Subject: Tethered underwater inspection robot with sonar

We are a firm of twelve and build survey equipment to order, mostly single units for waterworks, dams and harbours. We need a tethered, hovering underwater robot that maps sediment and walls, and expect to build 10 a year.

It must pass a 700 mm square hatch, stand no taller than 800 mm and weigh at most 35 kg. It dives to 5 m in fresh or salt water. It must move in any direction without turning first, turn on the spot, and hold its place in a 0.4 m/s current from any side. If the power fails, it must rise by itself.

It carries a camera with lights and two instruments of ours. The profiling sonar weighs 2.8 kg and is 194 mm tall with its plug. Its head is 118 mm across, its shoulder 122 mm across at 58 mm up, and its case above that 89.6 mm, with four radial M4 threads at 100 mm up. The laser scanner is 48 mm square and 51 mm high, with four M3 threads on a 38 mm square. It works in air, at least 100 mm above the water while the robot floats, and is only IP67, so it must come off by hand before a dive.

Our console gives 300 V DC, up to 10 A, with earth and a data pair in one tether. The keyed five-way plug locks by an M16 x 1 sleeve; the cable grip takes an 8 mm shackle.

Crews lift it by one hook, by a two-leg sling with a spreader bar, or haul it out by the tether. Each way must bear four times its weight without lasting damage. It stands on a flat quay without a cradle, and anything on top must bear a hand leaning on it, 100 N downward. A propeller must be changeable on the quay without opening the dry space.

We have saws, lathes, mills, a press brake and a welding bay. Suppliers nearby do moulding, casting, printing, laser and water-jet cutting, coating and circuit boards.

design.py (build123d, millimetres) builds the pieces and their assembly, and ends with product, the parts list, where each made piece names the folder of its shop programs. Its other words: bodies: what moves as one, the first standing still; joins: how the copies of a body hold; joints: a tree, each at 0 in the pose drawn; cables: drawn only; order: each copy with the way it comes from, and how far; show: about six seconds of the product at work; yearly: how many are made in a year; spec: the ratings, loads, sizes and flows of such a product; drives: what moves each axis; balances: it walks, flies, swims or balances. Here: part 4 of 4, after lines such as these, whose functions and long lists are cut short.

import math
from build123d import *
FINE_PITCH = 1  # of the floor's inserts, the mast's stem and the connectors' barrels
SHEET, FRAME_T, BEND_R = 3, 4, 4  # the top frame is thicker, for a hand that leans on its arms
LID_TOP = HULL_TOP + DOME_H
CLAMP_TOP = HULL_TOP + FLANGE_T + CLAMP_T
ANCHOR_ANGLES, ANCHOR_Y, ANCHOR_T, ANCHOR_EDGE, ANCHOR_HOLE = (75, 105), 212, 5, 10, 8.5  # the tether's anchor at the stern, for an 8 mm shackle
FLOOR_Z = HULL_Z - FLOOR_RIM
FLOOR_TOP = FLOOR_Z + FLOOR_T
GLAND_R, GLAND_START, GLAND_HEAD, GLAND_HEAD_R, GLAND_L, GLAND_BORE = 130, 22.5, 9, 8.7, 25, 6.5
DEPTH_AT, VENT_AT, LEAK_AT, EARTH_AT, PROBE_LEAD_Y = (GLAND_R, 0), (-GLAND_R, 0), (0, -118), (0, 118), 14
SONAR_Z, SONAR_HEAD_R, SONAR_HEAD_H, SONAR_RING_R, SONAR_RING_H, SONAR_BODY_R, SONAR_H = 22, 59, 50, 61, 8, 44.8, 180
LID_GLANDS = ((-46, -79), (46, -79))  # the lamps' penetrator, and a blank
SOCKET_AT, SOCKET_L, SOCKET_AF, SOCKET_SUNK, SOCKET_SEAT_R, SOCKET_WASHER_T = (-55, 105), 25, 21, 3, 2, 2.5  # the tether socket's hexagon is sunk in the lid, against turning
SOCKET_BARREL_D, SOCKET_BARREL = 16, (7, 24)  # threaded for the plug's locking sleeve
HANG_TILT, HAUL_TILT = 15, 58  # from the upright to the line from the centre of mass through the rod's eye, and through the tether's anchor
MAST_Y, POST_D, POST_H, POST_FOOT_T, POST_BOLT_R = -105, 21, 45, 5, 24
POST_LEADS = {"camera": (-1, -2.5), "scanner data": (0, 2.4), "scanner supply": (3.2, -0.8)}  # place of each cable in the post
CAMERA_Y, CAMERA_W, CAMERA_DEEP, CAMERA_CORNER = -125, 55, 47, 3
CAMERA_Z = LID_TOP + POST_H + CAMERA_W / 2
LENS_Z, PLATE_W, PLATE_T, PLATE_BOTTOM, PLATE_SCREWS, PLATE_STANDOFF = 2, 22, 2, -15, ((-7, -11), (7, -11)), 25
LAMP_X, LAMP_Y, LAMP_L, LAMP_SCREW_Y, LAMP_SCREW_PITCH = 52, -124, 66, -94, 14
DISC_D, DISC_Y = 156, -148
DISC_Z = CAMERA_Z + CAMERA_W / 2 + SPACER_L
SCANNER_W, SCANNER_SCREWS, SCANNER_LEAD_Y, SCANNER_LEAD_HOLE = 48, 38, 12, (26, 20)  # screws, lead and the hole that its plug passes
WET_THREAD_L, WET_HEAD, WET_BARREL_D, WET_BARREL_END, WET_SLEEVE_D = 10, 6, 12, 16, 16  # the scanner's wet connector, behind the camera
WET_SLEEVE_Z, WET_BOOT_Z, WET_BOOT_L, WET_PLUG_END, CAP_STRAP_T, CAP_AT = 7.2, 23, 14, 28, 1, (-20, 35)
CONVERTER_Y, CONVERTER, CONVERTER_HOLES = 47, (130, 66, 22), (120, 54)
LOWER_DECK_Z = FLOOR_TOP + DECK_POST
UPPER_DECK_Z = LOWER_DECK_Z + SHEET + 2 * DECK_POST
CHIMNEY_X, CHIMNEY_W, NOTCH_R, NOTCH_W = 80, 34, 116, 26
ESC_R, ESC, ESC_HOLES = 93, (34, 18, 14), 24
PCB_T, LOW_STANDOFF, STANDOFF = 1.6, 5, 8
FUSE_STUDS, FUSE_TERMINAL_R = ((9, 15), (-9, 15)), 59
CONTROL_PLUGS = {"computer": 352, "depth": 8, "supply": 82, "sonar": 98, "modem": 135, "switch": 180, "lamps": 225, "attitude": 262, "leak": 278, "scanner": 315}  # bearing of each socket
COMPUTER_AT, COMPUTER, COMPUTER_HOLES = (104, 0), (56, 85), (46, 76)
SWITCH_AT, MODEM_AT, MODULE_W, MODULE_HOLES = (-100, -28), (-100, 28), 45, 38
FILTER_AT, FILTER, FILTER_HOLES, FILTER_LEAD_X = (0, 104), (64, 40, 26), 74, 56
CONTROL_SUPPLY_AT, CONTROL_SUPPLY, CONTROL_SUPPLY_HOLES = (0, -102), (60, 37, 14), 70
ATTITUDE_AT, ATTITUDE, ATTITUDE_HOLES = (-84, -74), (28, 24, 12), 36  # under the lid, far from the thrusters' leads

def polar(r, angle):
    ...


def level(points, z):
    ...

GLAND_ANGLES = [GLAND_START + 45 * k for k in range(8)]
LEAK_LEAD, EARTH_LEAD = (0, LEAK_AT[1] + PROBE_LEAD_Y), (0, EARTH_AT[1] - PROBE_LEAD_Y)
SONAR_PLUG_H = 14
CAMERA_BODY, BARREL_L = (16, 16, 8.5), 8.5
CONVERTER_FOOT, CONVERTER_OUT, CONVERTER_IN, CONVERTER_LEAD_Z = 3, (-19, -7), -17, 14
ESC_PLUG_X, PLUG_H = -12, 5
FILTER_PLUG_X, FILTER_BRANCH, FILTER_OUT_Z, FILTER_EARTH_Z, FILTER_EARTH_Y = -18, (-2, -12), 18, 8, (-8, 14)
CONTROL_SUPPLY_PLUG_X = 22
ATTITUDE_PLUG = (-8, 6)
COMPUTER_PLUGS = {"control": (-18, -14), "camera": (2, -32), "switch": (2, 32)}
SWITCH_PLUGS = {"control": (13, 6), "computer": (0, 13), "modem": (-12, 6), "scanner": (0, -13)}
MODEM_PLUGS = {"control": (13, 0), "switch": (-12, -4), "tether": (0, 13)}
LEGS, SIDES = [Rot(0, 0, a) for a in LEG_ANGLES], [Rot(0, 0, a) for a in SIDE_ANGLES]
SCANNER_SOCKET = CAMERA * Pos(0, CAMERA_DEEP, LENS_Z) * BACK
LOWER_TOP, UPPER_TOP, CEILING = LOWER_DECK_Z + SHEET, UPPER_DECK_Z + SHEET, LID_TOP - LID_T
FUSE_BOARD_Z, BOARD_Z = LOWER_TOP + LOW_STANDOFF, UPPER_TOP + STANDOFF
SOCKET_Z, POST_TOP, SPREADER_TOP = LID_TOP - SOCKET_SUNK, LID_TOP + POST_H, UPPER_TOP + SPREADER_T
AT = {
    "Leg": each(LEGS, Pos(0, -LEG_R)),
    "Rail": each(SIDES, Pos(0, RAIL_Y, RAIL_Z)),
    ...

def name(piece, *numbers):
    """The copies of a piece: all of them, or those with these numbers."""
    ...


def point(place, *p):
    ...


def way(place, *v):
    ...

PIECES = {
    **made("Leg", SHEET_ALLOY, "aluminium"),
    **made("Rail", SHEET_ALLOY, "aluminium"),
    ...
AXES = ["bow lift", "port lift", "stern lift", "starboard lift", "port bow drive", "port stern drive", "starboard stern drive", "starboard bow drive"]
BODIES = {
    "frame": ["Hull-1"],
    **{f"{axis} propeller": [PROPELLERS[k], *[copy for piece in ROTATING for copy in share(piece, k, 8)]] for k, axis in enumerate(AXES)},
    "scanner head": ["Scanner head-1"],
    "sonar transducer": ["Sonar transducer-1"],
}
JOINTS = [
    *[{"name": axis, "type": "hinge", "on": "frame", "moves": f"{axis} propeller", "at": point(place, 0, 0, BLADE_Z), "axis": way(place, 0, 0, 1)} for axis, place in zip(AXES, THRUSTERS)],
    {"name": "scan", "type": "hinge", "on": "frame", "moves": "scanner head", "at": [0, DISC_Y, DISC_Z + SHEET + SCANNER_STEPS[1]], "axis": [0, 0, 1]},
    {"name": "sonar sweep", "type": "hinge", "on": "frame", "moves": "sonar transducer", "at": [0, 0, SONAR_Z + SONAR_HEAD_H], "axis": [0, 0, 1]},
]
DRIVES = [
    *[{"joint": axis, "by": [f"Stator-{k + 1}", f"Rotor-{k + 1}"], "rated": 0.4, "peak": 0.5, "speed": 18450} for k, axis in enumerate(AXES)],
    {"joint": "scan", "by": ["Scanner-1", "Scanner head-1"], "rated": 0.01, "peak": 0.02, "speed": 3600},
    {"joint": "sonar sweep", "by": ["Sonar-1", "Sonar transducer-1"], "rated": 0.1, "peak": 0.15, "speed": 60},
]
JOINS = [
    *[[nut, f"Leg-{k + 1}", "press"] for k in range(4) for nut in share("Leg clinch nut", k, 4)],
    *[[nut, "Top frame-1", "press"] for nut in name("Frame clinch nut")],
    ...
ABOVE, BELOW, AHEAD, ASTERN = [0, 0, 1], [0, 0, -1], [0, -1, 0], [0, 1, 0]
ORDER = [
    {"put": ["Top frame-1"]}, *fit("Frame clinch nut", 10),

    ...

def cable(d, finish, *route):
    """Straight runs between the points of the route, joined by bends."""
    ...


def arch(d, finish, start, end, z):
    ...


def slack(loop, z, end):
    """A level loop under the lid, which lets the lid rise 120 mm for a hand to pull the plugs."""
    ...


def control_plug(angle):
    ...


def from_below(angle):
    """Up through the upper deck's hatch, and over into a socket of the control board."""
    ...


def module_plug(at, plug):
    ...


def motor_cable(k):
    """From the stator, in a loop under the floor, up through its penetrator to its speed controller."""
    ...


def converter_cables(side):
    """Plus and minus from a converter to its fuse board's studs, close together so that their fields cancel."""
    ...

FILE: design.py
def high_voltage_cable(s):
    """From the filter's socket, down through a notch of each deck to a converter's plug."""
    top, cross, low, y = UPPER_TOP + FILTER_OUT_Z, UPPER_DECK_Z - 9, FLOOR_TOP + CONVERTER_LEAD_Z, -s * (CONVERTER_Y + CONVERTER_IN)
    hole, riser = (s * FILTER_LEAD_X, FILTER_AT[1]), (s * (CHIMNEY_X + 12), -s * 11)
    return cable(4, "orange rubber", (s * (FILTER[0] / 2 + 1), FILTER_AT[1], top), (*hole, top), (*hole, cross), (*riser, cross), (*riser, low), (s * (CHIMNEY_X - 6), y, low), (s * (CONVERTER[0] / 2 - 6), y, low))


def lamp_cables():
    """Through the lid to the left lamp, and from that behind the camera to the right one."""
    gland, end, y = LID_GLANDS[0], control_plug(CONTROL_PLUGS["lamps"]), LAMP_Y + LAMP_L - 4.5
    return [cable(4, "black rubber", (-LAMP_X, y, CAMERA_Z - 17), (-LAMP_X, y, CAMERA_Z - 24), (*gland, LID_TOP + GLAND_HEAD + 7), *slack([gland, (35, -70), (25, -30)], CEILING - 32, end)),
            cable(4, "black rubber", (16 - LAMP_X, y, CAMERA_Z - 5), (0, y, CAMERA_Z - 12), (LAMP_X - 16, y, CAMERA_Z - 5))]


TERMINAL_Z, SOCKET_END, LENS_AT = FUSE_BOARD_Z + PCB_T + 4, SOCKET_Z - SOCKET_L, CAMERA_Z + LENS_Z
ESC_PLUG_R, ESC_PLUG_Z, PROBE_TOP = ESC_R + ESC_PLUG_X, LOWER_TOP + ESC[2] + PLUG_H, FLOOR_TOP + CONVERTER_FOOT + PLUG_H
UNDER_DECK, OVER_BOARDS, SONAR_TOP = UPPER_DECK_Z - 13, BOARD_Z + 24, SONAR_Z + SONAR_H + SONAR_PLUG_H
CAMERA_LEAD, SCANNER_DATA, SCANNER_SUPPLY = [(x, MAST_Y + y) for x, y in POST_LEADS.values()]
SCANNER_BOOT, SCANNER_TAIL_Y = point(SCANNER_SOCKET, 0, -WET_BOOT_L, WET_BOOT_Z), CAMERA_Y + CAMERA_DEEP - WET_THREAD_L
CAMERA_PLUG, SCANNER_PLUG = module_plug(COMPUTER_AT, COMPUTER_PLUGS["camera"]), module_plug(SWITCH_AT, SWITCH_PLUGS["scanner"])
POWER_LEAD, DATA_LEAD = [(SOCKET_AT[0] + s * 2.5, SOCKET_AT[1]) for s in (-1, 1)]
FILTER_PLUG, FILTER_OUT = [(FILTER_AT[0] + x, FILTER_AT[1] + y, UPPER_TOP + FILTER[2] + PLUG_H) for x, y in ((FILTER_PLUG_X, 0), FILTER_BRANCH)]
FLOOR_TAB, ROD_TAB = [(FILTER[0] / 2 + PLUG_H, FILTER_AT[1] + y, UPPER_TOP + FILTER_EARTH_Z) for y in FILTER_EARTH_Y]
SUPPLY_IN, SUPPLY_OUT = [(s * CONTROL_SUPPLY_PLUG_X, CONTROL_SUPPLY_AT[1], UPPER_TOP + CONTROL_SUPPLY[2] + PLUG_H) for s in (-1, 1)]
ATTITUDE_LEAD, SONAR_RISER = point(AT["Attitude sensor"][0], *ATTITUDE_PLUG, ATTITUDE[2] + PLUG_H), (-CHIMNEY_X - 6, 0)
EARTH_RISER = (FILTER_LEAD_X, FILTER_AT[1] + 6)
FLOOR_EARTH, ROD_EARTH = [point(lug, 0, -PROBE_LEAD_Y, CONVERTER_FOOT + PLUG_H) for lug in AT["Earth lug"]]
CABLES = [
    cable(4, "orange rubber", (*POWER_LEAD, SOCKET_END), *slack([POWER_LEAD, (-100, 60), (-70, 25), (-25, 60)], CEILING - 27, FILTER_PLUG)),
    cable(3.2, "grey rubber", (*DATA_LEAD, SOCKET_END), *slack([DATA_LEAD, (-20, 55), (-55, 20)], CEILING - 21, module_plug(MODEM_AT, MODEM_PLUGS["tether"]))),
    cable(2, "green rubber", ROD_EARTH, *slack([ROD_EARTH[:2], (45, 55), (100, 70)], CEILING - 34, (ROD_TAB[0] + 8, *ROD_TAB[1:])), ROD_TAB),
    cable(2, "green rubber", FLOOR_TAB, (FLOOR_TAB[0] + 7, *FLOOR_TAB[1:]), (*EARTH_RISER, FLOOR_TAB[2]), (*EARTH_RISER, UNDER_DECK - 10), (*EARTH_LEAD, UNDER_DECK - 10), FLOOR_EARTH),
    cable(4, "orange rubber", FILTER_OUT, *level([FILTER_OUT[:2], (-30, 20), SUPPLY_IN[:2]], OVER_BOARDS + 8), SUPPLY_IN),
    high_voltage_cable(-1), high_voltage_cable(1), *converter_cables(SIDES[0]), *converter_cables(SIDES[2]),
    *[cable(5, "red rubber", (*polar(FUSE_TERMINAL_R + 2, a), TERMINAL_Z), (*polar(ESC_R - ESC[0] / 2, a), TERMINAL_Z)) for a in GLAND_ANGLES],
    *[motor_cable(k) for k in range(8)],
    *[cable(2, "white rubber", (*polar(ESC_PLUG_R, a), ESC_PLUG_Z), (*polar(ESC_PLUG_R, a), ESC_PLUG_Z + 10), *from_below(a)) for a in GLAND_ANGLES],
    cable(3.2, "red rubber", SUPPLY_OUT, *level([SUPPLY_OUT[:2], (30, 0), control_plug(CONTROL_PLUGS["supply"])[:2]], OVER_BOARDS + 1), control_plug(CONTROL_PLUGS["supply"])),
    cable(3.2, "black rubber", (0, 0, SONAR_TOP), *level([(0, 0), (30, 0)], SONAR_TOP + 11), *level([(30, 30), (0, 30), (0, 0)], SONAR_TOP + 14),
          *level([(0, 0), SONAR_RISER], LOWER_DECK_Z - 10), (*SONAR_RISER, UNDER_DECK - 3), *from_below(CONTROL_PLUGS["sonar"])),
    cable(3.5, "grey rubber", (*DEPTH_AT, FLOOR_Z + GLAND_L), (*DEPTH_AT, UNDER_DECK), *from_below(CONTROL_PLUGS["depth"])),
    cable(2, "blue rubber", (*LEAK_LEAD, PROBE_TOP), (*LEAK_LEAD, UNDER_DECK), *from_below(CONTROL_PLUGS["leak"])),
    arch(3.2, "grey rubber", control_plug(CONTROL_PLUGS["computer"]), module_plug(COMPUTER_AT, COMPUTER_PLUGS["control"]), OVER_BOARDS),
    arch(3.2, "red rubber", control_plug(CONTROL_PLUGS["switch"]), module_plug(SWITCH_AT, SWITCH_PLUGS["control"]), OVER_BOARDS),
    arch(3.2, "red rubber", control_plug(CONTROL_PLUGS["modem"]), module_plug(MODEM_AT, MODEM_PLUGS["control"]), OVER_BOARDS + 6),
    cable(3.2, "grey rubber", ATTITUDE_LEAD, *slack([ATTITUDE_LEAD[:2], (-60, 10), (-20, -15)], ATTITUDE_LEAD[2] - 11, control_plug(CONTROL_PLUGS["attitude"]))),
    arch(3.5, "blue rubber", module_plug(MODEM_AT, MODEM_PLUGS["switch"]), module_plug(SWITCH_AT, SWITCH_PLUGS["modem"]), OVER_BOARDS + 2),
    arch(3.5, "blue rubber", module_plug(COMPUTER_AT, COMPUTER_PLUGS["switch"]), module_plug(SWITCH_AT, SWITCH_PLUGS["computer"]), OVER_BOARDS + 12),
    *lamp_cables(),
    cable(3.2, "black rubber", (*CAMERA_LEAD, LENS_AT - CAMERA_BODY[1] / 2), *slack([CAMERA_LEAD, (65, -100), (45, 10), (100, 20)], CEILING - 23, CAMERA_PLUG)),
    cable(3.5, "black rubber", (0, DISC_Y + SCANNER_LEAD_Y, DISC_Z + SHEET), *level([(0, DISC_Y + SCANNER_LEAD_Y), SCANNER_BOOT[:2]], DISC_Z - 9), SCANNER_BOOT),
    cable(3.5, "blue rubber", (0, SCANNER_TAIL_Y, LENS_AT), (*SCANNER_DATA, LENS_AT), *slack([SCANNER_DATA, (-20, -10), (-90, 5)], CEILING - 23, SCANNER_PLUG)),
    cable(2, "red rubber", (SCANNER_SUPPLY[0], SCANNER_TAIL_Y, LENS_AT), (SCANNER_SUPPLY[0], MAST_Y + 9, LENS_AT), (*SCANNER_SUPPLY, LENS_AT - 14),
          *slack([SCANNER_SUPPLY, (90, -70), (80, 0)], CEILING - 19, control_plug(CONTROL_PLUGS["scanner"]))),
]

MANOEUVRES = ((1, 1, 1, 1, 0, 0, 0, 0), (0, 0, 0, 0, 1, 1, 1, 1), (0, 0, 0, 0, -1, 1, -1, 1), (0, 0, 0, 0, 1, 1, -1, -1), (-1, -1, -1, -1, 0, 0, 0, 0))
SHOW = [{"light": True, "seconds": 0.5}] + [
    {"move": {**{axis: 720 * (-1) ** (k + 1) * sum(row[k] for row in MANOEUVRES[:step]) for k, axis in enumerate(AXES)}, "scan": 720 * step, "sonar sweep": 72 * step}, "seconds": 1.2, "steady": True}
    for step in range(1, len(MANOEUVRES) + 1)]

product = {
    "name": "Hovering underwater inspection robot with sonar and sensor mast",
    "yearly": 10,
    "pieces": PIECES,
    "bodies": BODIES,
    "joins": JOINS,
    "joints": JOINTS,
    "drives": DRIVES,
    "balances": True,  # it swims
    "cables": CABLES,
    "order": ORDER,
    "show": SHOW,
    "spec": {
        # The centre of buoyancy lies 27 mm above the centre of mass and 1.3 ahead of it, which 1 N from two lift thrusters levels. Each zinc disc trims 2.6 N; sea water takes three more, stacked on longer screws.
        "grams": 32100,
        "size": [628, 628, 706],
        "volts": 300,
        "watts": 1950,
        # To 5 m, without the scanner, which is IP67 and ranges in air. Before a dive its plug and its four thumb screws come off by hand, and the cap goes on its socket;
        # while the scanner answers on its link, the firmware is to give no downward thrust.
        "ip": 68,
        "mates": [["Tether socket-1", f"M{SOCKET_BARREL_D}x{FINE_PITCH}"]],
        # Four times the weight: on the rod, from which the robot hangs askew (440 MPa at its foot, and 110 at a plain lift), by a spreader bar on the two eye bolts, or hauled out by its tether.
        "loads": [{"on": "Eye nut-1", "newtons": 1260, "way": way(Rot(-HANG_TILT, 0, 0), 0, 0, 1)}, *[{"on": eye, "newtons": 630, "way": ABOVE} for eye in name("Eye bolt")],
                  {"on": "Tether anchor-1", "newtons": 1260, "way": way(Rot(-HAUL_TILT, 0, 0), 0, 0, 1), "at": [0, ANCHOR_Y, CLAMP_TOP + ANCHOR_T / 2]}],
    },
}
